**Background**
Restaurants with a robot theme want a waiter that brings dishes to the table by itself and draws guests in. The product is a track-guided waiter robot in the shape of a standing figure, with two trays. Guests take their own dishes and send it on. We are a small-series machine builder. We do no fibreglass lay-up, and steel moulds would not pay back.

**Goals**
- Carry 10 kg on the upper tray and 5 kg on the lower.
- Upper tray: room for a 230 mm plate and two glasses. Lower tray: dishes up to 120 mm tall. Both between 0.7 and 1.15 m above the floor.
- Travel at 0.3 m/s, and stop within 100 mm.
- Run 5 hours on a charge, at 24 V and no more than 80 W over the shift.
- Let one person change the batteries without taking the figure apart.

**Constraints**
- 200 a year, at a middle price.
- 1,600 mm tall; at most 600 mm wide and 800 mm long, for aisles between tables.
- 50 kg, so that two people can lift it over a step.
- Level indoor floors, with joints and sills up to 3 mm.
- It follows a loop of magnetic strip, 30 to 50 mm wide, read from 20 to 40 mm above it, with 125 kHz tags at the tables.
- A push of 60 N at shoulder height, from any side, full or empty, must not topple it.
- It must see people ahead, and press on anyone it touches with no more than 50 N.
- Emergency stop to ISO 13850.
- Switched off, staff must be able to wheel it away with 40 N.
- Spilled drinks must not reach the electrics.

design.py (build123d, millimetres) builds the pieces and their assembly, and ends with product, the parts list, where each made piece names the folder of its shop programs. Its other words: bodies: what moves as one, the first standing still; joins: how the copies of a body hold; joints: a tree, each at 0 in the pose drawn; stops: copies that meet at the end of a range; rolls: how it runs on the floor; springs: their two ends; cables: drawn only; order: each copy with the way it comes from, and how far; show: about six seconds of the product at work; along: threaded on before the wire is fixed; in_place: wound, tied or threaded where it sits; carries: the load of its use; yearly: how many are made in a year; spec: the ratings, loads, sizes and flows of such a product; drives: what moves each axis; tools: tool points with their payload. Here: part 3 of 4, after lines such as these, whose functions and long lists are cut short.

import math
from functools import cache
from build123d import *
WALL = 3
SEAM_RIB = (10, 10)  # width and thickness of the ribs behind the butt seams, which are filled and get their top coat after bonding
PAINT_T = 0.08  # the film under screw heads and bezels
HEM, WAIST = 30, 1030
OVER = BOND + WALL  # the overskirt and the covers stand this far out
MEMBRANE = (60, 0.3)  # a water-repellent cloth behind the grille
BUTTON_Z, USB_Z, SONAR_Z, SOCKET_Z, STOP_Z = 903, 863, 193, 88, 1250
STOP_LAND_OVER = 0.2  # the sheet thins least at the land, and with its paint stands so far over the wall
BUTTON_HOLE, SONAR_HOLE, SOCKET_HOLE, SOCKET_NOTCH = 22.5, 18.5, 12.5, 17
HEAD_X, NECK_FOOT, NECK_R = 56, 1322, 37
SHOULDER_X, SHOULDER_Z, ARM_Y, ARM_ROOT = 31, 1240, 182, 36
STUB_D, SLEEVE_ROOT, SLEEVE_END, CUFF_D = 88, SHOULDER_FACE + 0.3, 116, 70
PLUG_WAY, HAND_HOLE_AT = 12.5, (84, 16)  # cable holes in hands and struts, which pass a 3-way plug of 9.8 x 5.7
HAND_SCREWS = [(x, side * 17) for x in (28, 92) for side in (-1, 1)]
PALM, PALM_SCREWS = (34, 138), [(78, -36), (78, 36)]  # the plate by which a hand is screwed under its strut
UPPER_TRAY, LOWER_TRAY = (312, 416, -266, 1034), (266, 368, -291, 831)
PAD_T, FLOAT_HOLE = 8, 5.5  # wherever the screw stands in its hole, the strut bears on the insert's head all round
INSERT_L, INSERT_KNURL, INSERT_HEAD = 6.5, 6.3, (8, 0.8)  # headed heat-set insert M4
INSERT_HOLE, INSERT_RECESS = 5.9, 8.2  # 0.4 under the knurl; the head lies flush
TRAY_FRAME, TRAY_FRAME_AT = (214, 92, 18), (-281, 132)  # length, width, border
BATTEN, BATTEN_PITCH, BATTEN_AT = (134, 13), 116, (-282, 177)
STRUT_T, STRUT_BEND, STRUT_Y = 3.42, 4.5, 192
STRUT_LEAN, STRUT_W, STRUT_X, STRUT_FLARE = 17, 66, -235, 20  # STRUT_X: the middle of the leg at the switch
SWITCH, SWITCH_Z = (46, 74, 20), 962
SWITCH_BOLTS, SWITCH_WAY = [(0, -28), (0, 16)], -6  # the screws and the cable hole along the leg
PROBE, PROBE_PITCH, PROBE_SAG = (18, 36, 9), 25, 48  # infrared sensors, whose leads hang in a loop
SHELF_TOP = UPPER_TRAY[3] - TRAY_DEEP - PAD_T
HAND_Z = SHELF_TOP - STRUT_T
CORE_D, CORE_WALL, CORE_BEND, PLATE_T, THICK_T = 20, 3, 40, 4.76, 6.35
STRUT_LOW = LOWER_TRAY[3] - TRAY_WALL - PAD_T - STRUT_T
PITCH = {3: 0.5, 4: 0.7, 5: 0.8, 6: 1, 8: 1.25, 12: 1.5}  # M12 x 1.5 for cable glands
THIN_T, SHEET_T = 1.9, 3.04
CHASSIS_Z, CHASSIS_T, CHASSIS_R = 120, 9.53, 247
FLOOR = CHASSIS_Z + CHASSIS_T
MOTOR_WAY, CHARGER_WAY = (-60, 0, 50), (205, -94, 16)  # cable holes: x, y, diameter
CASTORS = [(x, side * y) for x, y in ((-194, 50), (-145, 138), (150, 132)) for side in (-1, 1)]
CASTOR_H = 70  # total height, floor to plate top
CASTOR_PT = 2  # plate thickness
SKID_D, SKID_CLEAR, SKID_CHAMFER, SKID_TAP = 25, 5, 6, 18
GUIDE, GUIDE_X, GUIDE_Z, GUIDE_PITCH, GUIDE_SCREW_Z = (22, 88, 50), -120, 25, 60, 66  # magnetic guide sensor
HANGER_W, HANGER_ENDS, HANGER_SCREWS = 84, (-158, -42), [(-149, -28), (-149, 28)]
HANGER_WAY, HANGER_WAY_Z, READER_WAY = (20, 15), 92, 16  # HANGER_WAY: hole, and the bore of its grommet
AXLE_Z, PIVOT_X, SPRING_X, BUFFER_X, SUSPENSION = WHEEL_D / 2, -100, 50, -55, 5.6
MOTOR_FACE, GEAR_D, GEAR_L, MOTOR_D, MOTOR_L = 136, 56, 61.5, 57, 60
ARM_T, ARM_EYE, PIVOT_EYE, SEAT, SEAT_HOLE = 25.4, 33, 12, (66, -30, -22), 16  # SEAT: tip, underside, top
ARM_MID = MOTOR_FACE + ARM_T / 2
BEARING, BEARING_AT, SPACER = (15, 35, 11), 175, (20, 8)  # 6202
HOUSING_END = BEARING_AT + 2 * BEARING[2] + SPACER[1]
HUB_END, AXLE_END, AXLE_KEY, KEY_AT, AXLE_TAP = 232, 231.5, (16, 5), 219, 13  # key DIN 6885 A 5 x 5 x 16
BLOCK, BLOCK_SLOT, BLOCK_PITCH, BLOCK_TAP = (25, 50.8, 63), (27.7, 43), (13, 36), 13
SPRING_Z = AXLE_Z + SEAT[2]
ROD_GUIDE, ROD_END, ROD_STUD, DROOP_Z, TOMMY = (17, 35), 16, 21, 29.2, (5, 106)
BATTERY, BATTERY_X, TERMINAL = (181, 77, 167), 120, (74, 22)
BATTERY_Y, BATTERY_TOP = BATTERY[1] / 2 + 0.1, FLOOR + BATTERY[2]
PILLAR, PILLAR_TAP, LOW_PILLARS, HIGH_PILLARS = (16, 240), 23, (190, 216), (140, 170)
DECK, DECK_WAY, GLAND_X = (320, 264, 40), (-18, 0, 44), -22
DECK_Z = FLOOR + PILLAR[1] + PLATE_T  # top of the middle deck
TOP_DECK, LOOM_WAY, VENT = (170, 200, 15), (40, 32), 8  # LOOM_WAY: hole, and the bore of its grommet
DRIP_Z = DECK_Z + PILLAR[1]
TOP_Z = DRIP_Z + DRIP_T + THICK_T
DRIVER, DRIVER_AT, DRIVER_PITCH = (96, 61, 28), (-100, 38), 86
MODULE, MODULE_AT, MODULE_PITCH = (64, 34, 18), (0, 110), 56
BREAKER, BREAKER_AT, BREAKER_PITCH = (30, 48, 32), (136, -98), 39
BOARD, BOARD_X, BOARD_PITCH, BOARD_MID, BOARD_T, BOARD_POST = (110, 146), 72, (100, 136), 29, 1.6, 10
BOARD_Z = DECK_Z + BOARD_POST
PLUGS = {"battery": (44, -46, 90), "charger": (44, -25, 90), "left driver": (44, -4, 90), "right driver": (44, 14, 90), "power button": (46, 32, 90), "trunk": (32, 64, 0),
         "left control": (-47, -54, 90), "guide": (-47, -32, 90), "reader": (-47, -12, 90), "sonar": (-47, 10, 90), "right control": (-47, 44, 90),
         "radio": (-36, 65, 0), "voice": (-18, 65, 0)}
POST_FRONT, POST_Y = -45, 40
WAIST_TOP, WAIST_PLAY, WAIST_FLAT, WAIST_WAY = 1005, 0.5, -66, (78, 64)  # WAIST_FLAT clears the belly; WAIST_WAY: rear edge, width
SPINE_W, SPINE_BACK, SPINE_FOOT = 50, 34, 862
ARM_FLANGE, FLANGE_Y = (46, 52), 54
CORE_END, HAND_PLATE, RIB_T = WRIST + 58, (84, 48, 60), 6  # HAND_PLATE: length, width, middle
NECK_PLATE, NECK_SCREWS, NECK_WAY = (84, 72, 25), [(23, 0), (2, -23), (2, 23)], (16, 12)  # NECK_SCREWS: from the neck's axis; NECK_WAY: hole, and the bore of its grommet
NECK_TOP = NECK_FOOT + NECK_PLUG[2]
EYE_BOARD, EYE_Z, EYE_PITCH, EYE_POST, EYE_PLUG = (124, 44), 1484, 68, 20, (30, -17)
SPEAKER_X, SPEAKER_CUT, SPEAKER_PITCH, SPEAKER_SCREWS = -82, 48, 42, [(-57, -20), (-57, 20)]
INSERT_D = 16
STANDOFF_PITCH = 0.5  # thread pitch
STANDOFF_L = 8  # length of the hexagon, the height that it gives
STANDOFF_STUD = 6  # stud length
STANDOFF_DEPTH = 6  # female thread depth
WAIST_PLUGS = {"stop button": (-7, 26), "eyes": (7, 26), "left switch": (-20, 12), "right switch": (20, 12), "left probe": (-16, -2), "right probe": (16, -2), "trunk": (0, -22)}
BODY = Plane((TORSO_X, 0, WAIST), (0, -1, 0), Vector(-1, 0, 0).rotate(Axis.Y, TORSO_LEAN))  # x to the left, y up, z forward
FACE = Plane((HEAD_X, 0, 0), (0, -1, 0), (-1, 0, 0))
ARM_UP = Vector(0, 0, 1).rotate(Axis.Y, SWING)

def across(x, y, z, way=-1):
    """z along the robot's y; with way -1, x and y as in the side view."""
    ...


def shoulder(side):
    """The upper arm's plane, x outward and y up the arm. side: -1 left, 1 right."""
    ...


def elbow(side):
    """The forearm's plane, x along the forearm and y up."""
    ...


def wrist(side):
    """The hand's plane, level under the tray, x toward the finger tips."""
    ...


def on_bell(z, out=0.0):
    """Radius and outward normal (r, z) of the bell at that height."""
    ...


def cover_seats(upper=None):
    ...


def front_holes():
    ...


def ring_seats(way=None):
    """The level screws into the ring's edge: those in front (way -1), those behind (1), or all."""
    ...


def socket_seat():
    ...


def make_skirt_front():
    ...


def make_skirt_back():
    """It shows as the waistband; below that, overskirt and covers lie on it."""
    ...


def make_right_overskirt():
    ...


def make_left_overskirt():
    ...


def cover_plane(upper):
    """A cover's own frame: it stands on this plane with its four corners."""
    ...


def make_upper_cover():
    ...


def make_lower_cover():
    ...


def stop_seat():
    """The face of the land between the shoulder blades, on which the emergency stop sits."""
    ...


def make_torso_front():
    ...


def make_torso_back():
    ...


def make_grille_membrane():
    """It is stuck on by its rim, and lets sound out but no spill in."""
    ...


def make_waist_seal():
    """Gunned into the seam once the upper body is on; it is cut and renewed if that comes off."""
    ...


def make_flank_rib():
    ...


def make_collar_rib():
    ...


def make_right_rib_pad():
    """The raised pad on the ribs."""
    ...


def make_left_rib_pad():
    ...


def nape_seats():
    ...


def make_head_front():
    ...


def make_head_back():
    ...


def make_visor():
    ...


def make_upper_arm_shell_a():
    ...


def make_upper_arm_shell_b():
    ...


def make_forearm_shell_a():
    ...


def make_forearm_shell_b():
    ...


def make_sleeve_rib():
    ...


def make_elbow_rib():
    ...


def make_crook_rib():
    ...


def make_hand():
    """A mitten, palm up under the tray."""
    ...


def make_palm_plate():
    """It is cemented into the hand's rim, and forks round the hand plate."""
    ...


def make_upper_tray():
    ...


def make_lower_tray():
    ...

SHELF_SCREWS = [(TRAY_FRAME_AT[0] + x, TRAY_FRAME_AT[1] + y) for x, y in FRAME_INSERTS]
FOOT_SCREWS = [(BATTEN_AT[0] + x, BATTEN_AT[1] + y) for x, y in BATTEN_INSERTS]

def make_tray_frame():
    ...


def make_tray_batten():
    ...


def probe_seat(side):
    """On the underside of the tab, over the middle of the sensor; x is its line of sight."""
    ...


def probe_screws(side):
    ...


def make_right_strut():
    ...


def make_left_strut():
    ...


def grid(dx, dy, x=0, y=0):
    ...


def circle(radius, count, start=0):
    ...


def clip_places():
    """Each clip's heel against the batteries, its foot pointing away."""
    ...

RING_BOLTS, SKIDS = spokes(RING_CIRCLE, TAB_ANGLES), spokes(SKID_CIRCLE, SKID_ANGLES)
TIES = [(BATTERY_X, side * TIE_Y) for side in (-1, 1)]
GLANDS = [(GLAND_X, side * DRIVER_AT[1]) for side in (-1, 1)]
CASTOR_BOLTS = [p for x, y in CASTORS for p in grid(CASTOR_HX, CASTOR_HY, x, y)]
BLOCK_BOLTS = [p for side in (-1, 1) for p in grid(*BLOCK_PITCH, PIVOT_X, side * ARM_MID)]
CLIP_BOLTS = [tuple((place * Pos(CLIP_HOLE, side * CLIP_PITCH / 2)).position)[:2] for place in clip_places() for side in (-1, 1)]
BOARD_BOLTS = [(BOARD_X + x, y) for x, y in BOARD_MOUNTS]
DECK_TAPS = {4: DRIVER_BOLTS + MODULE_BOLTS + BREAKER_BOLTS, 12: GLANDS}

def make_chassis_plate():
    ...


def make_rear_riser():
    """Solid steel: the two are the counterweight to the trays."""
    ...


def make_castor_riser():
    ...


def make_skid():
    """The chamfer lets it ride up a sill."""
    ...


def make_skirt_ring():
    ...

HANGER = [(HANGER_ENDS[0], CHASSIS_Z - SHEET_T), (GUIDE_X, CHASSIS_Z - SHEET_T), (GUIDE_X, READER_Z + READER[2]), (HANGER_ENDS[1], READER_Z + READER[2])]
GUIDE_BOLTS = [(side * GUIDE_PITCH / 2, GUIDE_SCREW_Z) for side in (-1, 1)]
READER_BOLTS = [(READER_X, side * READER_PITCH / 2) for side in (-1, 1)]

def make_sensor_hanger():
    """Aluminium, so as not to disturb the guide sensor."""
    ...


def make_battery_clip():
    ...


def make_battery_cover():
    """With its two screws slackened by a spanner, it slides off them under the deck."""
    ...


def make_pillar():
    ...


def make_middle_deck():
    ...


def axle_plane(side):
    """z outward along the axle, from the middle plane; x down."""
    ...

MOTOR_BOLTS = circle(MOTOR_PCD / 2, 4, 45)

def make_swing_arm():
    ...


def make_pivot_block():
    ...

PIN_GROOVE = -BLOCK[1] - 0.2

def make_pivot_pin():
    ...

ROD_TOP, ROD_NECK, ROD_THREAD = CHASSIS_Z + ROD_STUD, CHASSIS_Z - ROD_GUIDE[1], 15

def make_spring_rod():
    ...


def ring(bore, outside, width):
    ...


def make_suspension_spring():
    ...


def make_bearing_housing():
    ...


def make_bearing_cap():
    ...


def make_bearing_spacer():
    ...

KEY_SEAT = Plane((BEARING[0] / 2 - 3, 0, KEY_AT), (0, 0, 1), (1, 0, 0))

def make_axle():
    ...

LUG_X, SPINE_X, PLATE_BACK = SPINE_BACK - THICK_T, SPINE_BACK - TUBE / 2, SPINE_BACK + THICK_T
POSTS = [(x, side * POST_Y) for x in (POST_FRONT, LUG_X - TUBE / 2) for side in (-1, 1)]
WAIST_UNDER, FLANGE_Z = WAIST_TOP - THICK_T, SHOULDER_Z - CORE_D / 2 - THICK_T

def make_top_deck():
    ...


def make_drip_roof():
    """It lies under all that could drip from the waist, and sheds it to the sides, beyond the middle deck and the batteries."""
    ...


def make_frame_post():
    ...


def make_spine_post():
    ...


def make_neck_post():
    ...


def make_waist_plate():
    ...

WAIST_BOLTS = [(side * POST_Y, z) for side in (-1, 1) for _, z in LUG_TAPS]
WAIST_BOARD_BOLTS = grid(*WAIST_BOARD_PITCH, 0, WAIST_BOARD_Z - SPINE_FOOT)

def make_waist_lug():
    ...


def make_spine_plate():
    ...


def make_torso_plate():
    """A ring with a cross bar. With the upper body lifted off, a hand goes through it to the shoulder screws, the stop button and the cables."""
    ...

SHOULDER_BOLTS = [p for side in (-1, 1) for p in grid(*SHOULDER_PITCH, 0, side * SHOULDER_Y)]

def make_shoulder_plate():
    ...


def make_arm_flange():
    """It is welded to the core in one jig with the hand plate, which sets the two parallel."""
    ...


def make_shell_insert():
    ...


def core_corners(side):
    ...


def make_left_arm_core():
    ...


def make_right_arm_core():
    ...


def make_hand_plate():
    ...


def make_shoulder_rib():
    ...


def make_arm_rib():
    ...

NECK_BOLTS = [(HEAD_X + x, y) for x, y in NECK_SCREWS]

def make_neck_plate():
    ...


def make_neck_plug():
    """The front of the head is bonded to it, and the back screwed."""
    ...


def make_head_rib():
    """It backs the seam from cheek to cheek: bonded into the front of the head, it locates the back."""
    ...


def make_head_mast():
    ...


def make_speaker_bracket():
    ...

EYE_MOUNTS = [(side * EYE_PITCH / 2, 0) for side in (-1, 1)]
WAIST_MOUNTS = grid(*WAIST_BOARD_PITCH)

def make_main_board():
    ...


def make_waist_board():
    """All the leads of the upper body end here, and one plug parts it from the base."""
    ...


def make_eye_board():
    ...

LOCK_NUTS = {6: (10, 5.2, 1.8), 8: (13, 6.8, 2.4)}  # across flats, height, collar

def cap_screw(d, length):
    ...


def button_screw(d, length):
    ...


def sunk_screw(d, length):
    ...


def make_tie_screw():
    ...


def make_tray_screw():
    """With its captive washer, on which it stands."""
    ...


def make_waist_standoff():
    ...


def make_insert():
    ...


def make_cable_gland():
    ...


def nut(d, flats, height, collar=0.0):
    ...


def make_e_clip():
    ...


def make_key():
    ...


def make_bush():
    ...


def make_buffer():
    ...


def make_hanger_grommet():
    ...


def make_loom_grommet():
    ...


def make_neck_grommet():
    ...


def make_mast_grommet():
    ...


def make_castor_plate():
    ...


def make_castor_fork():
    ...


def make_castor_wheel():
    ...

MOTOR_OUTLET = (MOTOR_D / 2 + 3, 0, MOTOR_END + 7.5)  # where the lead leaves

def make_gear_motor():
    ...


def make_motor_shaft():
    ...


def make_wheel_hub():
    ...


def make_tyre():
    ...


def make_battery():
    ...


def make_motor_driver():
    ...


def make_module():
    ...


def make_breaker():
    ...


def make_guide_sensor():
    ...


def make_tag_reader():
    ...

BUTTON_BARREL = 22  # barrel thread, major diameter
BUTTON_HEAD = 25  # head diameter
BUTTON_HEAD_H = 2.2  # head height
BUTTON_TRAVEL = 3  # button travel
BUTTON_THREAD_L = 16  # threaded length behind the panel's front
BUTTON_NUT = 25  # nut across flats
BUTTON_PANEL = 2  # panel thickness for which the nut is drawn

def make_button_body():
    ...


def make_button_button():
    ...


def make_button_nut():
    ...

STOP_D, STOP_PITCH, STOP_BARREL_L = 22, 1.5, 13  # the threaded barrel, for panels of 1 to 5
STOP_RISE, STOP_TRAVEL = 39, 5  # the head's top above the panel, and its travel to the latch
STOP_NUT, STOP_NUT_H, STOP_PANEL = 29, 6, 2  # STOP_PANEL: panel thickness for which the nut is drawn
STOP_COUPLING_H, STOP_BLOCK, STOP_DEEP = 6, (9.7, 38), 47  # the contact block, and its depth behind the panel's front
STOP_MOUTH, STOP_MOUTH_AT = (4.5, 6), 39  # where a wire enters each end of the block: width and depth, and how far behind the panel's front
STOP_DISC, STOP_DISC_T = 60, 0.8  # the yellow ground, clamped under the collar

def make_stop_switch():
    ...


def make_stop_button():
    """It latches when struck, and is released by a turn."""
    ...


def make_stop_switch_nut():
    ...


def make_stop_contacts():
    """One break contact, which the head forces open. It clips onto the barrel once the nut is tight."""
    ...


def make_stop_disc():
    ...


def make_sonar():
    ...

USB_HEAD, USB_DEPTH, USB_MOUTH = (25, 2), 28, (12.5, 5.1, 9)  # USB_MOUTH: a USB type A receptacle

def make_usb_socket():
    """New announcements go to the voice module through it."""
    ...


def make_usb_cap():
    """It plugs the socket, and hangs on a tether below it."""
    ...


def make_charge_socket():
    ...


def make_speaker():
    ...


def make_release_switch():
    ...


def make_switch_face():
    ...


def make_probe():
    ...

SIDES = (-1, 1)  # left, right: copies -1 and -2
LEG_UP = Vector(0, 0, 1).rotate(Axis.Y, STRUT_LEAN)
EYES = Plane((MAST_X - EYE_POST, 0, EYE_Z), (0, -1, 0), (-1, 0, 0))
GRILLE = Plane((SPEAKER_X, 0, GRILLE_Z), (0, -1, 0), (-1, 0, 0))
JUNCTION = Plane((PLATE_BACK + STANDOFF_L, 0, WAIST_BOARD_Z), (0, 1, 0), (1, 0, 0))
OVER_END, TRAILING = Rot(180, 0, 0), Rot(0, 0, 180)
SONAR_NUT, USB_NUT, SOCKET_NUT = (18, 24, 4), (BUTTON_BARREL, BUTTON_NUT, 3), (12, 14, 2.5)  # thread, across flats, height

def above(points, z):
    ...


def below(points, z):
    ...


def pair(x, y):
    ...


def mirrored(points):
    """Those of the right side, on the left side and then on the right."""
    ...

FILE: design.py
def handed(x, y, z):
    """For a piece of the right side that serves on the left, turned end for end."""
    return [Pos(x, side * y, z) * Rot(0, 0, 90 - 90 * side) for side in SIDES]


def upright(x, y=0):
    """Facing the hatch, at the spine's foot."""
    return Plane((x, y, SPINE_FOOT), (0, 1, 0), (1, 0, 0)).location


def in_seam(plane):
    return plane.offset(-SEAM_RIB[1] / 2).location


def on_axle(side, z=0.0):
    return axle_plane(side).offset(z).location


def on_shoulder(side, out):
    return Plane((SHOULDER_X, side * out, SHOULDER_Z), ARM_UP, (0, side, 0)).location


def cuff(side):
    return Plane(Vector(SHOULDER_X, side * ARM_Y, SHOULDER_Z) - ARM_UP * (SLEEVE_END + RIB_T / 2), (0, -side, 0), ARM_UP).location


def on_strut(side):
    return Plane((STRUT_X, side * STRUT_Y, SWITCH_Z), LEG_UP.cross(Vector(0, side, 0)), (0, side, 0))


def bedded(place, bore, d, out):
    """The plane moved until a flat ring lies against the skirt: outside it (out 0) or inside (-WALL)."""
    rim = [place.from_local_coords(p) for r in (bore / 2, d / 2) for p in circle(r, 12)]
    gaps = [(math.hypot(p.X, p.Y) - radius) * normal.X for p in rim for radius, normal in [on_bell(p.Z, out)]]
    return place.offset(-(max(gaps) if out else min(gaps)))


def behind(place, thread, flats, height):
    """Where a panel nut lies inside the skirt."""
    return bedded(place.offset(-WALL), thread, flats / math.cos(math.pi / 6), -WALL).offset(-height).location


POWER_SEAT, USB_SEAT, SONAR_SEAT = (bedded(place, hole, head, 0) for (place, hole), head in zip(front_holes(), (BUTTON_HEAD, USB_HEAD[0], 22)))
STOP_SEAT = stop_seat().offset(STOP_LAND_OVER + STOP_DISC_T)
CHARGE_SEAT = bedded(socket_seat(), SOCKET_HOLE, 14.5, 0)
INSERT_SEATS = [bedded(place.offset(-OVER - WALL), 4, INSERT_D, -WALL).offset(-PLATE_T) for place in cover_seats()]
TORSO_SEAMS = [BODY.location * Rot(0, turn, 0) * in_seam(Plane.XY) for turn in (0, 180)]
TRAY_INSERTS = below(mirrored(SHELF_SCREWS), SHELF_TOP) + below(mirrored(FOOT_SCREWS), STRUT_LOW + STRUT_T)
BEARING_SEATS = [(side, z) for side in SIDES for z in (BEARING_AT, HOUSING_END - BEARING[2])]

if __name__ == "__main__":
    chassis_plate, castor_riser, castor_plate, castor_fork, castor_wheel = make_chassis_plate(), make_castor_riser(), make_castor_plate(), make_castor_fork(), make_castor_wheel()
    castor_nut, pivot_block, pivot_pin, e_clip, bush, swing_arm = nut(6, *LOCK_NUTS[6]), make_pivot_block(), make_pivot_pin(), make_e_clip(), make_bush(), make_swing_arm()
    spring_rod, spring, buffer, lock_nut, stop_washer = make_spring_rod(), make_suspension_spring(), make_buffer(), nut(8, *LOCK_NUTS[8]), ring(8.4, 24, 2)
    gear_motor, motor_shaft, axle, housing, cap = make_gear_motor(), make_motor_shaft(), make_axle(), make_bearing_housing(), make_bearing_cap()
    inner_ring, outer_ring, spacer = ring(BEARING[0], 21.4, BEARING[2]), ring(21.9, *BEARING[1:]), make_bearing_spacer()
    key, wheel_hub, tyre, wheel_washer = make_key(), make_wheel_hub(), make_tyre(), ring(6.4, 18, 1.6)
    battery, battery_clip, tie_screw, cable_gland = make_battery(), make_battery_clip(), make_tie_screw(), make_cable_gland()
    pillar, motor_driver, module, board_post, eye_post = make_pillar(), make_motor_driver(), make_module(), nut(3, 5.5, BOARD_POST), nut(3, 5.5, EYE_POST)
    frame_post, waist_lug, waist_post, arm_flange, hand_plate = make_frame_post(), make_waist_lug(), make_waist_standoff(), make_arm_flange(), make_hand_plate()
    shoulder_rib, arm_rib, sleeve_rib, elbow_rib, crook_rib = make_shoulder_rib(), make_arm_rib(), make_sleeve_rib(), make_elbow_rib(), make_crook_rib()
    flank_rib, collar_rib, palm_plate, insert = make_flank_rib(), make_collar_rib(), make_palm_plate(), make_insert()
    tray_frame, tray_batten, tray_screw = make_tray_frame(), make_tray_batten(), make_tray_screw()
    upper_arm_a, upper_arm_b, forearm_a, forearm_b, hand = make_upper_arm_shell_a(), make_upper_arm_shell_b(), make_forearm_shell_a(), make_forearm_shell_b(), make_hand()
    shell_insert, cover_screw, hand_screw, flush_screw = make_shell_insert(), button_screw(4, 12), sunk_screw(4, 8), sunk_screw(3, 8)
    button_body, button, button_nut = make_button_body(), make_button_button(), make_button_nut()
    release_switch, switch_face, probe, rear_riser, skid = make_release_switch(), make_switch_face(), make_probe(), make_rear_riser(), make_skid()
    assembly = Compound(children=[
        Pos(0, 0, CHASSIS_Z) * chassis_plate,  # Chassis plate-1
        *[place * castor_riser for place in above(CASTORS[:4], CASTOR_H)],  # Castor riser
        *[place * rear_riser for place in above(CASTORS[4:], CASTOR_H)],  # Rear riser
        *[place * TRAILING * castor_plate for place in above(CASTORS, CASTOR_H)],  # Castor plate
        *[place * TRAILING * castor_fork for place in above(CASTORS, CASTOR_H)],  # Castor fork
        *[place * TRAILING * castor_wheel for place in above(CASTORS, CASTOR_H)],  # Castor wheel

        *[place * cap_screw(6, 70) for place in above(CASTOR_BOLTS, FLOOR)],  # Castor screw
        *[place * castor_nut for place in below(CASTOR_BOLTS, CASTOR_H - CASTOR_PT)],  # Castor nut
        *[place * skid for place in above(SKIDS, SKID_CLEAR)],  # Skid
        *[place * cap_screw(8, 25) for place in above(SKIDS, FLOOR)],  # Skid screw
        Pos() * make_sensor_hanger(),  # Sensor hanger-1
        Pos(GUIDE_X, 0, HANGER_WAY_Z) * Rot(0, 90, 0) * make_hanger_grommet(),  # Hanger grommet-1
        Pos() * make_guide_sensor(),  # Guide sensor-1
        Pos() * make_tag_reader(),  # Tag reader-1
        *[place * cap_screw(4, 10) for place in below(HANGER_SCREWS, CHASSIS_Z - SHEET_T)],  # Hanger screw
        *[Pos(GUIDE_X + SHEET_T, y, z) * Rot(0, 90, 0) * cap_screw(4, 10) for y, z in GUIDE_BOLTS],  # Guide screw
        *[place * cap_screw(4, 10) for place in above(READER_BOLTS, HANGER[-1][1] + SHEET_T)],  # Reader screw
        *[place * pivot_block for place in above(pair(PIVOT_X, ARM_MID), CHASSIS_Z)],  # Pivot block
        *[place * cap_screw(6, 20) for place in above(BLOCK_BOLTS, FLOOR)],  # Block screw
        *[across(PIVOT_X, side * (ARM_MID + BLOCK[1] / 2), AXLE_Z, side) * pivot_pin for side in SIDES],  # Pivot pin
        *[across(PIVOT_X, side * (ARM_MID + BLOCK[1] / 2 + PIN_GROOVE - 1.125), AXLE_Z, side) * e_clip for side in SIDES],  # Pin clip
        *[place * spring_rod for place in above(pair(SPRING_X, ARM_MID), 0)],  # Spring rod
        *[place * lock_nut for place in above(pair(SPRING_X, ARM_MID), FLOOR)],  # Rod nut
        *[place * spring for place in above(pair(SPRING_X, ARM_MID), SPRING_Z)],  # Suspension spring
        *[place * stop_washer for place in below(pair(SPRING_X, ARM_MID), DROOP_Z)],  # Stop washer
        *[place * lock_nut for place in below(pair(SPRING_X, ARM_MID), DROOP_Z - 2)],  # Stop nut
        *[place * buffer for place in above(pair(BUFFER_X, ARM_MID), CHASSIS_Z)],  # Buffer
        *[across(0, side * ARM_MID, AXLE_Z) * swing_arm for side in SIDES],  # Swing arm
        *[across(PIVOT_X, side * ARM_MID + way * ARM_T / 2, AXLE_Z, way) * bush for side in SIDES for way in SIDES],  # Pivot bush
        *[on_axle(side) * Rot(0, 0, side * 90) * gear_motor for side in SIDES],  # Gear motor
        *[on_axle(side) * motor_shaft for side in SIDES],  # Motor shaft
        *[on_axle(side) * axle for side in SIDES],  # Axle
        *[on_axle(side) * housing for side in SIDES],  # Bearing housing
        *[on_axle(side, z) * inner_ring for side, z in BEARING_SEATS],  # Bearing inner ring
        *[on_axle(side, z) * outer_ring for side, z in BEARING_SEATS],  # Bearing outer ring
        *[on_axle(side, BEARING_AT + BEARING[2]) * spacer for side in SIDES],  # Bearing spacer
        *[on_axle(side, HOUSING_END) * cap for side in SIDES],  # Bearing cap
        *[on_axle(side) * place * cap_screw(5, 80) for side in SIDES for place in above(MOTOR_BOLTS, HOUSING_END + THIN_T)],  # Motor screw
        *[on_axle(side) * KEY_SEAT.location * key for side in SIDES],  # Key
        *[on_axle(side) * wheel_hub for side in SIDES],  # Wheel hub
        *[on_axle(side) * tyre for side in SIDES],  # Tyre
        *[on_axle(side, HUB_END) * wheel_washer for side in SIDES],  # Wheel washer
        *[on_axle(side, HUB_END + 1.6) * cap_screw(6, 12) for side in SIDES],  # Wheel screw
        *[place * battery for place in above(pair(BATTERY_X, BATTERY_Y), FLOOR)],  # Battery
        *[place * battery_clip for place in clip_places()],  # Battery clip
        *[place * cap_screw(4, 10) for place in above(CLIP_BOLTS, FLOOR + THIN_T)],  # Clip screw
        Pos(BATTERY_X, 0, BATTERY_TOP) * make_battery_cover(),  # Battery cover-1
        *[place * tie_screw for place in above(TIES, BATTERY_TOP + PLATE_T)],  # Tie screw
        *[place * pillar for place in above(grid(*LOW_PILLARS), FLOOR) + above(grid(*HIGH_PILLARS), DECK_Z)],  # Pillar
        *[place * cap_screw(8, 25) for place in below(grid(*LOW_PILLARS), CHASSIS_Z) + below(grid(*HIGH_PILLARS), DECK_Z - PLATE_T)],  # Pillar screw
        *[place * cap_screw(8, 25) for place in above(grid(*LOW_PILLARS), DECK_Z) + above(grid(*HIGH_PILLARS), TOP_Z)],  # Deck screw
        Pos(0, 0, DECK_Z - PLATE_T) * make_middle_deck(),  # Middle deck-1
        *[place * cable_gland for place in above(GLANDS, DECK_Z)],  # Cable gland
        *[place * motor_driver for place in above(pair(*DRIVER_AT), DECK_Z)],  # Motor driver
        Pos(MODULE_AT[0], -MODULE_AT[1], DECK_Z) * module,  # Radio module-1
        Pos(*MODULE_AT, DECK_Z) * module,  # Voice module-1
        Pos(*BREAKER_AT, DECK_Z) * make_breaker(),  # Circuit breaker-1
        *[place * cap_screw(4, 8) for place in above(DECK_TAPS[4], DECK_Z + 3)],  # Lug screw
        *[place * board_post for place in above(BOARD_BOLTS, DECK_Z)],  # Board standoff
        *[place * cap_screw(3, 8) for place in below(BOARD_BOLTS, DECK_Z - PLATE_T)],  # Standoff screw
        Pos(BOARD_X, 0, BOARD_Z) * make_main_board(),  # Main board-1
        *[place * cap_screw(3, 6) for place in above(BOARD_BOLTS, BOARD_Z + BOARD_T)],  # Board screw
        Pos(0, 0, TOP_Z - THICK_T) * make_top_deck(),  # Top deck-1
        Pos(0, 0, DRIP_Z) * make_drip_roof(),  # Drip roof-1
        Pos(0, 0, DRIP_Z) * make_loom_grommet(),  # Loom grommet-1
        *[place * frame_post for place in above(POSTS, TOP_Z)],  # Frame post
        *[upright(LUG_X, side * POST_Y) * waist_lug for side in SIDES],  # Waist lug
        Pos(0, 0, WAIST_UNDER) * make_waist_plate(),  # Waist plate-1
        Pos() * make_speaker_bracket(),  # Speaker bracket-1
        *[place * cap_screw(4, 8) for place in above(SPEAKER_SCREWS, WAIST_TOP + SHEET_T)],  # Bracket screw
        GRILLE.location * make_speaker(),  # Speaker-1
        *[GRILLE.location * place * cap_screw(3, 6) for place in above(grid(SPEAKER_PITCH, SPEAKER_PITCH), 2)],  # Speaker screw
        Pos(0, 0, FLOOR) * make_skirt_ring(),  # Skirt ring-1
        *[place * cap_screw(6, 16) for place in below(RING_BOLTS, CHASSIS_Z)],  # Ring screw
        Pos() * make_skirt_front(),  # Skirt front-1
        Pos() * make_skirt_back(),  # Skirt back-1
        *[place.location * flush_screw for place in ring_seats()],  # Skirt screw
        Pos() * make_left_overskirt(),  # Left overskirt-1
        Pos() * make_right_overskirt(),  # Right overskirt-1
        cover_plane(True).location * make_upper_cover(),  # Upper cover-1
        cover_plane(False).location * make_lower_cover(),  # Lower cover-1
        *[place.location * shell_insert for place in INSERT_SEATS],  # Shell insert
        *[place.offset(PAINT_T).location * cover_screw for place in cover_seats()],  # Cover screw
        POWER_SEAT.location * button_body,  # Power switch-1
        POWER_SEAT.location * button,  # Power button-1
        behind(POWER_SEAT, BUTTON_BARREL, BUTTON_NUT, -BUTTON_PANEL) * button_nut,  # Button nut-1
        stop_seat().offset(STOP_LAND_OVER).location * make_stop_disc(),  # Stop disc-1
        STOP_SEAT.location * make_stop_switch(),  # Stop switch-1
        STOP_SEAT.location * make_stop_button(),  # Stop button-1
        stop_seat().offset(STOP_PANEL - WALL).location * make_stop_switch_nut(),  # Stop switch nut-1
        STOP_SEAT.location * make_stop_contacts(),  # Stop contacts-1
        USB_SEAT.location * make_usb_socket(),  # USB socket-1
        USB_SEAT.location * make_usb_cap(),  # USB cap-1
        behind(USB_SEAT, *USB_NUT) * nut(*USB_NUT),  # USB nut-1
        SONAR_SEAT.location * make_sonar(),  # Sonar-1
        behind(SONAR_SEAT, *SONAR_NUT) * nut(*SONAR_NUT),  # Sonar nut-1
        CHARGE_SEAT.location * make_charge_socket(),  # Charging socket-1
        behind(CHARGE_SEAT, *SOCKET_NUT) * nut(*SOCKET_NUT),  # Socket nut-1
        Pos(0, 0, WAIST) * make_torso_plate(),  # Torso plate-1
        Pos(SPINE_X, 0, SPINE_FOOT) * make_spine_post(),  # Spine post-1
        upright(SPINE_BACK) * make_spine_plate(),  # Spine plate-1
        *[upright(PLATE_BACK) * place * cap_screw(6, 12) for place in above(WAIST_BOLTS, 0)],  # Waist screw
        *[upright(PLATE_BACK) * place * waist_post for place in above(WAIST_BOARD_BOLTS, 0)],  # Waist standoff
        JUNCTION.location * make_waist_board(),  # Waist board-1
        *[JUNCTION.location * place * cap_screw(3, 6) for place in above(WAIST_MOUNTS, BOARD_T)],  # Waist board screw
        Pos(SHOULDER_X, 0, FLANGE_Z - THICK_T) * make_shoulder_plate(),  # Shoulder plate-1
        Pos(SHOULDER_X, 0, FLANGE_Z) * make_neck_post(),  # Neck post-1
        Pos(0, 0, NECK_FOOT - PLATE_T) * make_neck_plate(),  # Neck plate-1
        BODY.location * make_torso_front(),  # Torso front-1
        BODY.location * make_torso_back(),  # Torso back-1
        BODY.location * make_grille_membrane(),  # Grille membrane-1
        Pos() * make_waist_seal(),  # Waist seal-1
        *[place * flank_rib for place in TORSO_SEAMS],  # Flank rib
        *[place * collar_rib for place in TORSO_SEAMS],  # Collar rib
        Pos() * make_left_rib_pad(),  # Left rib pad-1
        Pos() * make_right_rib_pad(),  # Right rib pad-1
        Pos(HEAD_X, 0, NECK_FOOT) * make_neck_plug(),  # Neck plug-1
        Pos() * make_head_mast(),  # Head mast-1
        Pos(HEAD_X, 0, NECK_TOP) * make_mast_grommet(),  # Mast grommet-1
        *[place * cap_screw(4, 40) for place in above(NECK_BOLTS, NECK_TOP + SHEET_T)],  # Neck screw
        Pos(HEAD_X, 0, NECK_FOOT - PLATE_T) * make_neck_grommet(),  # Neck grommet-1
        *[EYES.location * place * eye_post for place in below(EYE_MOUNTS, 0)],  # Eye standoff
        *[EYES.location * place * cap_screw(3, 8) for place in below(EYE_MOUNTS, -EYE_POST - SHEET_T) + above(EYE_MOUNTS, BOARD_T)],  # Eye screw
        EYES.location * make_eye_board(),  # Eye board-1
        FACE.location * make_head_front(),  # Head front-1
        FACE.location * make_head_back(),  # Head back-1
        FACE.location * make_visor(),  # Visor-1
        FACE.offset(-RIB_T / 2).location * make_head_rib(),  # Head rib-1
        *[place.location * flush_screw for place in nape_seats()],  # Nape screw
        Pos() * make_left_arm_core(),  # Left arm core-1
        Pos() * make_right_arm_core(),  # Right arm core-1
        *[place * arm_flange for place in handed(SHOULDER_X, FLANGE_Y, FLANGE_Z)],  # Arm flange
        *[Pos(SHOULDER_X, 0) * place * cap_screw(6, 12) for place in below(SHOULDER_BOLTS, FLANGE_Z - THICK_T)],  # Shoulder screw
        *[wrist(side).offset(-PLATE_T).location * hand_plate for side in SIDES],  # Hand plate
        *[on_shoulder(side, SLEEVE_ROOT) * Rot(0, 0, 180) * shoulder_rib for side in SIDES],  # Shoulder rib
        *[cuff(side) * arm_rib for side in SIDES],  # Arm rib
        *[in_seam(shoulder(side)) * sleeve_rib for side in SIDES],  # Sleeve rib
        *[in_seam(elbow(side)) * elbow_rib for side in SIDES],  # Elbow rib
        *[in_seam(elbow(side)) * crook_rib for side in SIDES],  # Crook rib
        *[shoulder(side).location * upper_arm_a for side in SIDES],  # Upper arm shell A
        *[shoulder(side).location * upper_arm_b for side in SIDES],  # Upper arm shell B
        *[elbow(side).location * forearm_a for side in SIDES],  # Forearm shell A
        *[elbow(side).location * forearm_b for side in SIDES],  # Forearm shell B
        *[wrist(side).location * hand for side in SIDES],  # Hand
        *[wrist(side).offset(-PAD_T).location * palm_plate for side in SIDES],  # Palm plate
        *[wrist(side).location * place * insert for side in SIDES for place in above(PALM_SCREWS, 0)],  # Palm insert
        Pos() * make_left_strut(),  # Left strut-1
        Pos() * make_right_strut(),  # Right strut-1
        *[wrist(side).location * place * hand_screw for side in SIDES for place in above(HAND_SCREWS, STRUT_T)],  # Hand screw
        *[wrist(side).location * place * sunk_screw(4, 10) for side in SIDES for place in above(PALM_SCREWS, STRUT_T)],  # Palm screw
        Pos(UPPER_TRAY[2], 0, UPPER_TRAY[3]) * make_upper_tray(),  # Upper tray-1
        Pos(LOWER_TRAY[2], 0, LOWER_TRAY[3]) * make_lower_tray(),  # Lower tray-1
        *[place * tray_frame for place in handed(*TRAY_FRAME_AT, SHELF_TOP)],  # Tray frame
        *[place * tray_batten for place in handed(*BATTEN_AT, STRUT_LOW + STRUT_T)],  # Tray batten
        *[place * insert for place in TRAY_INSERTS],  # Tray insert
        *[place * Pos(0, 0, STRUT_T) * tray_screw for place in TRAY_INSERTS],  # Tray screw
        *[on_strut(side).location * release_switch for side in SIDES],  # Release switch
        *[on_strut(side).offset(SWITCH[2] - 2).location * switch_face for side in SIDES],  # Touch glass
        *[on_strut(side).location * place * cap_screw(3, 8) for side in SIDES for place in below(SWITCH_BOLTS, -STRUT_T)],  # Switch screw
        *[probe_seat(side).offset(-PROBE[2]).location * probe for side in SIDES],  # Infrared sensor
        *[place.offset(-PROBE[2]).location * OVER_END * cap_screw(3, 12) for side in SIDES for place in probe_screws(side)],  # Sensor screw
    ])


# ---------------------------------------------------------------- product
ALU, ALU_SHEET, STEEL, FREE_CUTTING = "aluminium 6061-T6", "aluminium 5052-H32", "mild steel S235", "free-cutting steel 11SMnPb30"
BLUE, WHITE, FRAME_PAINT, ZINC = "#0868b0 paint", "#f2f0ea paint", "dark grey paint", "zinc steel"
X, Y, Z = Vector(1, 0, 0), Vector(0, 1, 0), Vector(0, 0, 1)
HANDS, CASTOR_COPIES = {-1: "left", 1: "right"}, range(1, len(CASTORS) + 1)


def listed(vector, digits=2):
    return [round(v, digits) for v in vector]


def made(material, finish, *names):
    return {name: {"folder": name.lower().replace(" ", "_"), "material": material, "finish": finish} for name in names}


def standard(size, *names):
    return {name: {"bought": size} for name in names}


def unit(name, material, finish, grams, *threads):
    return {"bought": name, "material": material, "finish": finish, "grams": grams, **({"threads": list(threads)} if threads else {})}


def thread(d, start, end, male=False, pitch=None):
    start, end = ((0, 0, p) if isinstance(p, (int, float)) else p for p in (start, end))
    return {"male": male, "d": d, "pitch": pitch or PITCH[d], "from": list(start), "to": list(end)}


def panel_nut(d, flats, height, grams):
    return unit(f"panel nut M{d} x 1, {flats} across flats", "brass", "nickel", grams, thread(d, 0, height, pitch=1))


def rubber_grommet(hole, bore, sheet, grams):
    return unit(f"push-in rubber grommet, bore {bore}, for a {hole} mm hole in a {sheet} mm panel", "rubber", "black rubber", grams)


def of(name, first, last=None):
    """The copies of that name, from first to last."""
    return [f"{name}-{k}" for k in range(first, (last or first) + 1)]


def sided(side, *names, each=1):
    """The left or the right side's copies of those names."""
    return [copy for name in names for copy in of(name, each * (side > 0) + 1, each * (side > 0) + each)]


def put(copies, way=None, travel=None):
    step = {"put": [copies] if isinstance(copies, str) else copies}
    return step if way is None else {**step, "from": listed(way, 5), "travel": travel}


def led(copies, *moves):
    """Brought in by several straight moves, listed from its place outward."""
    return {**put(copies), "path": [listed(move) for move in moves]}


def group(name, *steps):
    return {"group": name, "steps": list(steps)}


def joined(how, *chains):
    """Each chain: a copy, then those that are joined to it."""
    return [[first, other, how] for first, *others in chains for other in others]


def castor_steps(k):
    first, last = 4 * k - 3, 4 * k
    return [put(f"Castor riser-{k}" if k <= 4 else f"Rear riser-{k - 4}", -Z, 100), put([f"Castor {part}-{k}" for part in ("plate", "fork", "wheel")], -Z, 60), put(of("Castor screw", first, last), Z, 80),
            *(led(f"Castor nut-{n}", -Z * 10, Y * (14 if n % 2 == 0 else -14), -Z * 70) for n in range(first, last + 1))]


def drive_unit(side):
    out, down, bearings = Y * side, -Z, list(zip(*(sided(side, f"Bearing {ring} ring", each=2) for ring in ("inner", "outer"))))
    return group(
        f"{HANDS[side]} drive", put(sided(side, "Swing arm")), *(put(bush, Y * way, 20) for bush, way in zip(sided(side, "Pivot bush", each=2), SIDES)),
        put(sided(side, "Gear motor", "Motor shaft"), -out, 50), put(sided(side, "Axle"), out, 50), put(sided(side, "Bearing housing"), out, 90),
        put(list(bearings[0]), out, 70), put(sided(side, "Bearing spacer"), out, 60), put(list(bearings[1]), out, 50), put(sided(side, "Bearing cap"), out, 40),
        put(sided(side, "Motor screw", each=4), out, 110), put(sided(side, "Key"), down, 40), put(sided(side, "Wheel hub", "Tyre"), out, 60),
        put(sided(side, "Wheel washer"), out, 20), put(sided(side, "Wheel screw"), out, 30))


def arm(side):
    """It is finished on the bench, and slides into the finished torso."""
    name, out, flank, back = HANDS[side], Y * side, elbow(side).z_dir, shoulder(side).z_dir
    return [
        group(f"{name} arm", put(f"{name.title()} arm core-1"), put(sided(side, "Arm flange"), -Z, 300), put(sided(side, "Hand plate"), Z, 300),
              put(sided(side, "Arm rib"), out, 70), put(sided(side, "Shoulder rib"), ARM_UP, 70),
              led(sided(side, "Forearm shell A"), flank * 40, -Z * 200), *(led(sided(side, rib), -flank * 50, -Z * 200) for rib in ("Elbow rib", "Crook rib")), led(sided(side, "Forearm shell B"), -flank * 40, -Z * 200),
              put(sided(side, "Upper arm shell A"), back, 350), put(sided(side, "Sleeve rib"), -back, 350), put(sided(side, "Upper arm shell B"), -back, 350)),
        put(f"@{name} arm", out, 130), put(sided(side, "Shoulder screw", each=4), -Z, 380)]


def strut(side):
    name, out, under = HANDS[side], Y * side, -probe_seat(side).z_dir
    return [
        group(f"{name} strut", put(f"{name.title()} strut-1"), put(sided(side, "Release switch", "Touch glass"), out, 20), put(sided(side, "Switch screw", each=2), -out, 120),
              put(sided(side, "Infrared sensor"), under, 240), put(sided(side, "Sensor screw", each=2), under, 240)),
        led(f"@{name} strut", Z * 5, out * 160), put(sided(side, "Hand screw", each=4), Z, 620),
        group(f"{name} hand", put(sided(side, "Hand")), put(sided(side, "Palm plate"), Z, 20), put(sided(side, "Palm insert", each=2), Z, 20)),
        put(f"@{name} hand", -Z, 60), put(sided(side, "Palm screw", each=2), Z, 620)]


def tray_steps(name, pad, first):
    pads = [group(f"{HANDS[side]} {pad.lower()}", put(sided(side, pad)), put(of("Tray insert", k, k + 1), -Z, 20)) for side, k in zip(SIDES, (first, first + 2))]
    return [*(step for one in pads for step in (one, put(f"@{one['group']}", Z, 20))), put(of("Tray screw", first, first + 3), -Z, 240), led(f"{name}-1", Z * 20, -X * 330)]


def panel_part(copies, lock, place):
    return [put(copies, place.z_dir, 220), put(lock, -place.z_dir, 42)]


def cable(d, *corners, finish="black rubber", radius=None, last="frame"):
    """A cable along straight runs between the corners, round each of them; its far end lies on the body named last."""
    corners = [Vector(p) for p in corners]
    ways = [(b - a).normalized() for a, b in zip(corners, corners[1:])]
    points = [(corners[0], ways[0])]
    for corner, a, b in zip(corners[1:], ways, ways[1:]):
        reach = max((radius or 3.6 * d) * math.tan(math.radians(a.get_angle(b)) / 2), 2 * d)
        points += [(corner - a * reach, a), (corner + b * reach, b)]
    points.append((corners[-1], ways[-1]))
    bodies = ["frame"] * (len(points) - 1) + [last]
    return {"d": d, "finish": finish, "through": [[on, listed(p), listed(way, 3)] for on, (p, way) in zip(bodies, points)]}


def plug(name, rise, along=3):
    """Up out of a connector on the main board."""
    x, y, angle = PLUGS[name]
    at = Vector(BOARD_X + x, y, BOARD_Z + BOARD_T) + Vector(along, 0).rotate(Axis.Z, angle)
    return [at, at + Z * rise]


def drop(x, y, z, top):
    """Down onto a terminal."""
    return [(x, y, top), (x, y, z)]


def into(place, depth, run=20):
    """Into the back of a panel part."""
    return [place.origin - place.z_dir * (depth + run), place.origin - place.z_dir * depth]


def loom(i, j, top):
    """Up the middle of the frame; i and j count the places in the bundle."""
    return [(6 * i, 6 * j, TOP_Z - 50), (6 * i, 6 * j, top)]


def junction(name, z):
    """Out of a connector on the waist board, and up or down behind it."""
    at = JUNCTION.offset(BOARD_T).from_local_coords(WAIST_PLUGS[name])
    return [at, at + X * 23, Vector(at.X + 23, at.Y, z)]


def through_arm(name, side, way):
    """From the waist board up to the shoulder, along the arm's core, and out through the outer (way 1) or inner side of the hand."""
    beside, ahead = X * 1.6 * way, elbow(side).z_dir * 1.6
    _, bend, crook, end = core_corners(side)
    rise, (along, down) = junction(name, SHOULDER_Z), HAND_HOLE_AT
    turn = [wrist(side).from_local_coords((along, -side * way * y, -down)) for y in (3, 57)]
    return [*rise, Vector(SHOULDER_X, rise[-1].Y, SHOULDER_Z) + beside,
            *(p + beside for p in round_corner(Vector(SHOULDER_X, 0, SHOULDER_Z), bend, crook)), *(p + ahead * way for p in round_corner(bend, crook, end)), *turn]


def round_corner(before, corner, after):
    """Two corners that follow a bend of the arm's core."""
    a, b = (corner - before).normalized(), (after - corner).normalized()
    half = math.radians(a.get_angle(b)) / 2
    back = CORE_BEND * (math.tan(half) - math.tan(half / 2))
    return [corner - a * back, corner + b * back]


RUN = BOARD_Z + 55  # height of the cable runs over the middle deck
POLE_X, POLE_Z = BATTERY_X + TERMINAL[0], BATTERY_TOP + 5
DRIVER_PLUG = (DRIVER_AT[0] + DRIVER_PITCH / 2 - 12, DECK_Z + DRIVER[2] + 8)
BREAKER_POLES = [(BREAKER_AT[0] - 7, BREAKER_AT[1] + side * 9, DECK_Z + BREAKER[2] + 5) for side in SIDES]
MODULE_PLUG = DECK_Z + MODULE[2] + 5


def down_deck(x, y, top, bottom):
    return [(DECK_WAY[0] + x, y, top), (DECK_WAY[0] + x, y, bottom)]


def drive_cables(side):
    name, (x, z), y = HANDS[side], DRIVER_PLUG, side * DRIVER_AT[1]
    outlet = Vector(-MOTOR_OUTLET[0], side * MOTOR_OUTLET[2], AXLE_Z)
    return [cable(6, *plug(f"{name} driver", 75), *drop(x, y - side * 16, z, RUN + 22)),
            cable(4, *plug(f"{name} control", 50), *drop(x, y + side * 17, z, RUN)),
            cable(6, *drop(x, y, z, RUN + 8)[::-1], *drop(GLAND_X, y, 250, RUN + 8), (MOTOR_WAY[0], side * 10, 170), (MOTOR_WAY[0] - 4, side * 14, AXLE_Z), outlet, last=f"{name} swing")]


def tray_cables(side):
    name, (x, y, z) = HANDS[side], probe_seat(1).offset(-PROBE[2] / 2).origin
    back = on_strut(side).from_local_coords((0, SWITCH_WAY))
    return [cable(3, *through_arm(f"{name} switch", side, 1), back - Y * side * 24, back),
            cable(3, *through_arm(f"{name} probe", side, -1), (x + 70, side * 62, HAND_Z - PROBE_SAG), (x + 25, side * 72, HAND_Z - PROBE_SAG),
                  (x, side * 100, z), (x, side * (y - PROBE[1] / 2), z))]


def stop_leads():
    """From the two pins of its plug: one into the lower end of the contact block, the other past the block and into its upper end."""
    clamp, clear, beside = STOP_BLOCK[1] / 2 - STOP_MOUTH[1], STOP_BLOCK[1] / 2 + 12, -16
    ways = {2: [(0, -clear), (0, -clamp)], -2: [(beside, -clear), (beside, clear), (0, clear), (0, clamp)]}
    return [cable(2, *(p + Y * pin for p in junction("stop button", STOP_Z - 100)), *(STOP_SEAT.from_local_coords((*p, -STOP_MOUTH_AT)) for p in way)) for pin, way in ways.items()]


CASTOR, MOTOR = "swivel castor, top plate 60 x 60, 50 x 20 rubber, 40 kg", "planetary gear motor, brushless 57 mm, 24 V 60 W, 3000 rpm, 51:1, keyed shaft, with Hall sensors"
WHEEL, SWITCH_NAME = "keyed drive wheel 150 x 40, polyurethane on aluminium, bore 15", "touch switch 46 x 74 x 20, 5 V, open collector, with glass face and 3-way socket"
INSERT = f"headed heat-set insert M4 x {INSERT_L}, brass, head {INSERT_HEAD[0]} x {INSERT_HEAD[1]}, knurl {INSERT_KNURL}, for a {INSERT_HOLE} hole"
USB = "USB type A panel socket M22, with rubber cap"
PUSH_BUTTON = "panel push button 22 mm, latching, flush, 5 A, lit 24 V"
EMERGENCY_STOP = "emergency stop button 22 mm, 40 mm head, twist release, 1 NC"  # red mushroom head, positive opening
BUTTONS = {"power": (POWER_SEAT.offset(BUTTON_HEAD_H), BUTTON_TRAVEL), "stop": (STOP_SEAT.offset(STOP_RISE), STOP_TRAVEL)}
SHELLS = ["Upper arm shell A", "Upper arm shell B", "Forearm shell A", "Forearm shell B"]

product = {
    "name": "Restaurant waiter robot",
    "yearly": 200,
    "pieces": {
        **made("ABS", BLUE, "Skirt front", "Skirt back", *SHELLS[:2]),
        **made("resin", BLUE, "Left rib pad", "Right rib pad"),
        **made("ABS", WHITE, "Left overskirt", "Right overskirt", "Upper cover", "Lower cover", "Torso front", "Torso back", "Head front", "Head back", *SHELLS[2:], "Hand"),
        **made("ABS", "white plastic", "Upper tray", "Lower tray", "Tray frame", "Tray batten", "Palm plate",
               "Shoulder rib", "Arm rib", "Head rib", "Flank rib", "Collar rib", "Sleeve rib", "Elbow rib", "Crook rib"),
        **made("acrylic", "#08080a plastic", "Visor"),
        **made(ALU_SHEET, WHITE, "Left strut", "Right strut"),
        **made(ALU_SHEET, "aluminium", "Sensor hanger", "Drip roof"),
        **made(ALU, "aluminium", "Chassis plate", "Castor riser", "Pillar", "Middle deck", "Battery cover", "Pivot block", "Swing arm", "Bearing housing", "Neck plug"),
        **made(STEEL, FRAME_PAINT, "Top deck", "Frame post", "Waist plate", "Waist lug", "Torso plate", "Spine post", "Spine plate", "Shoulder plate", "Neck post", "Neck plate",
               "Left arm core", "Right arm core", "Arm flange", "Hand plate"),

        **made(STEEL, ZINC, "Rear riser", "Skirt ring", "Battery clip", "Bearing cap", "Speaker bracket", "Head mast", "Shell insert"),
        **made("acetal (POM)", "black plastic", "Skid"),
        "Spring rod": {"folder": "spring_rod", "material": FREE_CUTTING, "finish": ZINC, "threads": [thread(8, ROD_TOP, ROD_TOP - ROD_THREAD, male=True), thread(8, ROD_END, ROD_END + ROD_THREAD, male=True)]},
        **made(FREE_CUTTING, "blackened steel", "Bearing spacer"),
        **made("steel C45", "blackened steel", "Axle", "Pivot pin"),
        **made("spring steel", "steel", "Suspension spring"),
        **made("FR4", "green plastic", "Main board", "Waist board"),
        **made("FR4", "black plastic", "Eye board"),
        **standard("ISO4762 M3x6", "Board screw", "Waist board screw", "Speaker screw"),
        **standard("ISO4762 M3x8", "Eye screw", "Switch screw", "Standoff screw"),
        **standard("ISO4762 M3x12", "Sensor screw"),
        **standard("ISO4762 M4x8", "Lug screw", "Bracket screw"),
        **standard("ISO4762 M4x10", "Hanger screw", "Guide screw", "Reader screw", "Clip screw"),
        **standard("ISO4762 M4x40", "Neck screw"),
        **standard("ISO4762 M5x80", "Motor screw"),
        **standard("ISO4762 M6x12", "Wheel screw", "Shoulder screw", "Waist screw"),
        **standard("ISO4762 M6x16", "Ring screw"),
        **standard("ISO4762 M6x20", "Block screw"),
        **standard("ISO4762 M6x70", "Castor screw"),
        **standard("ISO4762 M8x25", "Pillar screw", "Deck screw", "Skid screw"),
        **standard("ISO4017 M8x180", "Tie screw"),
        **standard("ISO7380 M4x12", "Cover screw"),
        **standard("ISO10642 M3x8", "Skirt screw", "Nape screw"),
        **standard("ISO10642 M4x8", "Hand screw"),
        **standard("ISO10642 M4x10", "Palm screw"),
        **dict.fromkeys(("Tray insert", "Palm insert"), unit(INSERT, "brass", "brass", 1.1, thread(4, 0, -INSERT_L))),
        **standard("GLAND M12", "Cable gland"),
        **standard("ISO7040 M6", "Castor nut"),
        **standard("ISO7040 M8", "Rod nut", "Stop nut"),
        **standard("DIN6799 9", "Pin clip"),
        **standard("BEARING 6202", "Bearing inner ring", "Bearing outer ring"),
        "Stop washer": unit("large or penny washer ISO7093 M8, 24 x 2, zinc steel", "steel", ZINC, 6.2),
        "Wheel washer": unit("large or penny washer ISO7093 M6, 18 x 1.6, zinc steel", "steel", ZINC, 2.8),
        "Tray screw": unit("socket screw M4 x 10 with captive washer 12 x 1, ISO 10644, stainless", "stainless steel 304", "stainless steel", 2.5, thread(4, 0, -9, male=True)),
        "Key": unit("parallel key DIN6885 A 5 x 5 x 16, steel C45", "steel", "steel", 2.9),
        "Pivot bush": unit("flanged plain bush 12 x 14 x 9, flange 20, plastic", "acetal (POM)", "dark grey plastic", 0.8),
        "Hanger grommet": rubber_grommet(*HANGER_WAY, 3, 1.6),
        "Mast grommet": rubber_grommet(*NECK_WAY, 3, 1.1),
        "Neck grommet": rubber_grommet(*NECK_WAY, 5, 1.3),
        "Loom grommet": rubber_grommet(*LOOM_WAY, 7, 7),
        "Waist seal": unit("elastic seam sealant, white, as a bead that cures to a soft rubber", "rubber", "#f2f0ea rubber", 7),
        "Grille membrane": unit(f"self-adhesive water-repellent acoustic membrane, {MEMBRANE[0]} across", "fabric", "black fabric", 0.3),
        "Buffer": unit("rubber bump stop 20 x 15, stud M6 x 8", "rubber", "black rubber", 11, thread(6, 0, 8, male=True)),
        "Waist standoff": unit("male-female hexagon standoff M3 x 8 + 6, 5.5 across flats, brass", "brass", "brass", 1.78,
                               thread(3, -1.5 * STANDOFF_PITCH, -STANDOFF_STUD, male=True), thread(3, STANDOFF_L, STANDOFF_L - STANDOFF_DEPTH)),
        "Board standoff": unit("hexagon standoff M3 x 10, tapped through, brass", "brass", "brass", 1.8, thread(3, 0, BOARD_POST)),
        "Eye standoff": unit("hexagon standoff M3 x 20, tapped through, brass", "brass", "brass", 3.5, thread(3, 0, EYE_POST)),
        "Castor plate": unit(CASTOR, "steel", ZINC, 86),
        "Castor fork": unit(CASTOR, "steel", ZINC, 93),
        "Castor wheel": unit(CASTOR, "rubber", "dark grey rubber", 33),
        "Gear motor": unit(MOTOR, "steel", "black paint", 1500, *(thread(5, (x, y, MOTOR_FACE), (x, y, MOTOR_FACE - 11)) for x, y in MOTOR_BOLTS)),
        "Motor shaft": unit(MOTOR, "steel", "steel", 35),
        "Wheel hub": unit(WHEEL, "aluminium", "aluminium", 440),
        "Tyre": unit(WHEEL, "polyurethane", "#b8502a rubber", 205),
        "Battery": unit("sealed lead-acid battery 12 V 20 Ah, 181 x 77 x 167, M5 terminals", "ABS", "black plastic", 5900),
        "Motor driver": unit("brushless motor driver 24 V 8 A, proof to 60 V, Hall feedback, enable input, current monitor output", "aluminium", "black anodised aluminium", 190),
        "Radio module": unit("Wi-Fi radio module, 5 V 1 W, serial, in a case", "ABS", "grey plastic", 30),
        "Voice module": unit("voice module with 3 W amplifier and USB port, 5 V, serial, in a case", "ABS", "grey plastic", 32),
        "Circuit breaker": unit("thermal circuit breaker 15 A 32 V DC, manual reset", "PA6", "black plastic", 45),
        "Guide sensor": unit("magnetic guide sensor, 8 points, 24 V 1 W", "aluminium", "black anodised aluminium", 140, *(thread(4, (GUIDE_X, y, z), (GUIDE_X - 9, y, z)) for y, z in GUIDE_BOLTS)),
        "Tag reader": unit("RFID tag reader 125 kHz, 5 V 0.4 W", "ABS", "black plastic", 70, *(thread(4, (x, y, HANGER[-1][1]), (x, y, HANGER[-1][1] - 9)) for x, y in READER_BOLTS)),
        "Speaker": unit("speaker 52 x 52 x 32, 8 ohm 5 W", "steel", "black paint", 106),
        "Power switch": unit(PUSH_BUTTON, "stainless steel 304", "stainless steel", 28.8, thread(BUTTON_BARREL, 0, -BUTTON_THREAD_L, male=True, pitch=1)),
        "Power button": unit(PUSH_BUTTON, "stainless steel 304", "stainless steel", 4.8),
        "Button nut": unit(PUSH_BUTTON, "nickel brass", "nickel", 5, thread(BUTTON_BARREL, -BUTTON_PANEL, -BUTTON_PANEL - 3, pitch=1)),
        "Stop switch": unit(EMERGENCY_STOP, "PA6", "black plastic", 14, thread(STOP_D, -0.5, -STOP_BARREL_L, male=True, pitch=STOP_PITCH)),
        "Stop button": unit(EMERGENCY_STOP, "PA6", "red plastic", 14),
        "Stop switch nut": unit(EMERGENCY_STOP, "PA6", "grey plastic", 4, thread(STOP_D, -STOP_PANEL, -STOP_PANEL - STOP_NUT_H, pitch=STOP_PITCH)),
        "Stop contacts": unit(EMERGENCY_STOP, "PA6", "grey plastic", 17),
        "Stop disc": unit(f"yellow legend disc to ISO 13850, blank, {STOP_DISC} x {STOP_DISC_T}, bore {BUTTON_HOLE}", "PVC", "yellow plastic", 2.7),
        "Sonar": unit("ultrasonic distance sensor M18, 24 V 0.5 W, 3 m, 60 degree beam", "PBT", "black plastic", 18, thread(18, 0, -20, male=True, pitch=1)),
        "Sonar nut": panel_nut(*SONAR_NUT, 8),
        "USB socket": unit(USB, "PA6", "black plastic", 14, thread(BUTTON_BARREL, 0, -BUTTON_THREAD_L, male=True, pitch=1)),
        "USB cap": unit(USB, "rubber", "black rubber", 1.5),
        "USB nut": panel_nut(*USB_NUT, 4),
        "Charging socket": unit("DC panel socket 5.5 x 2.5, M12, 30 V 5 A", "brass", "black plastic", 8, thread(12, 0, -10, male=True, pitch=1)),
        "Socket nut": panel_nut(*SOCKET_NUT, 1.2),
        "Release switch": unit(SWITCH_NAME, "aluminium", "aluminium", 70, *(thread(3, (x, y, 0), (x, y, 7)) for x, y in SWITCH_BOLTS)),
        "Touch glass": unit(SWITCH_NAME, "glass", "black plastic", 17),
        "Infrared sensor": unit("infrared time-of-flight sensor, 8 x 8 zones over 60 x 60 degrees, 2 m, nearest range as 0 to 5 V, 5 V 0.5 W, with 3-way socket", "ABS", "black plastic", 7),
    },
    "bodies": {
        "frame": ["Chassis plate-1"],
        **{f"{HANDS[side]} swing": sided(side, "Swing arm", "Gear motor", "Bearing housing", "Bearing cap") + sided(side, "Pivot bush", "Bearing outer ring", each=2) + sided(side, "Motor screw", each=4) for side in SIDES},
        **{f"{HANDS[side]} wheel": sided(side, "Axle", "Motor shaft", "Bearing spacer", "Key", "Wheel hub", "Tyre", "Wheel washer", "Wheel screw") + sided(side, "Bearing inner ring", each=2) for side in SIDES},
        **{f"{name} button": [f"{name.title()} button-1"] for name in BUTTONS},
        **{f"castor {k}": of("Castor fork", k) for k in CASTOR_COPIES},
        **{f"castor wheel {k}": of("Castor wheel", k) for k in CASTOR_COPIES},
    },
    # Every screw and stud that goes into a tapped hole is also set in medium threadlocker
    "joins": [
        *joined("weld", *([plate, *of("Frame post", 1, 4)] for plate in ("Top deck-1", "Waist plate-1")), *([f"Waist lug-{k}", f"Frame post-{k + 2}"] for k in (1, 2)),
                ["Spine post-1", "Spine plate-1", "Torso plate-1", "Shoulder plate-1"], ["Spine plate-1", "Torso plate-1"], ["Neck post-1", "Shoulder plate-1", "Neck plate-1"],
                *([f"{HANDS[side].title()} arm core-1", *sided(side, "Arm flange", "Hand plate")] for side in SIDES)),
        *joined("press", *(sided(side, "Tray frame") + sided(side, "Tray insert", each=2) for side in SIDES), ["Tray batten-1", *of("Tray insert", 5, 6)], ["Tray batten-2", *of("Tray insert", 7, 8)],
                *(sided(side, "Palm plate") + sided(side, "Palm insert", each=2) for side in SIDES)),  # heat-set
        *joined("press", *(sided(side, "Swing arm") + sided(side, "Pivot bush", each=2) for side in SIDES)),  # sold 0.1 oversize for an H7 bore, drawn at the nominal size
        *joined("press", ["USB socket-1", "USB cap-1"]),
        *joined("snap", *(sided(side, "Pivot pin", "Pin clip") for side in SIDES)),
        *joined("glue", ["Skirt front-1", "Skirt ring-1", "Skirt back-1", "Left overskirt-1", "Right overskirt-1"],
                ["Skirt back-1", "Skirt ring-1", "Left overskirt-1", "Right overskirt-1", *of("Shell insert", 1, len(INSERT_SEATS))],
                ["Torso front-1", "Torso back-1", "Torso plate-1", "Left rib pad-1", "Right rib pad-1"], ["Torso back-1", "Torso plate-1", "Left rib pad-1", "Right rib pad-1"],
                *([half, *of("Flank rib", 1, 2), *of("Collar rib", 1, 2)] for half in ("Torso front-1", "Torso back-1")),
                ["Waist seal-1", "Skirt front-1", "Skirt back-1", "Torso front-1", "Torso back-1"], ["Torso front-1", "Grille membrane-1"],
                ["Head front-1", "Visor-1", "Head rib-1", "Neck plug-1"],
                ["Upper tray-1", *of("Tray frame", 1, 2)], ["Lower tray-1", *of("Tray batten", 1, 2)],
                *(chain for side in SIDES for chain in (
                    sided(side, "Shoulder rib", *SHELLS[:2]) + [f"{HANDS[side].title()} arm core-1"], sided(side, "Arm rib", *SHELLS[2:]) + [f"{HANDS[side].title()} arm core-1"], sided(side, *SHELLS[:3]), sided(side, *SHELLS[:0:-1]),
                    sided(side, "Sleeve rib", *SHELLS[:2]), sided(side, "Elbow rib", *SHELLS[2:]), sided(side, "Crook rib", *SHELLS[2:]), sided(side, "Hand", "Palm plate")))),
    ],
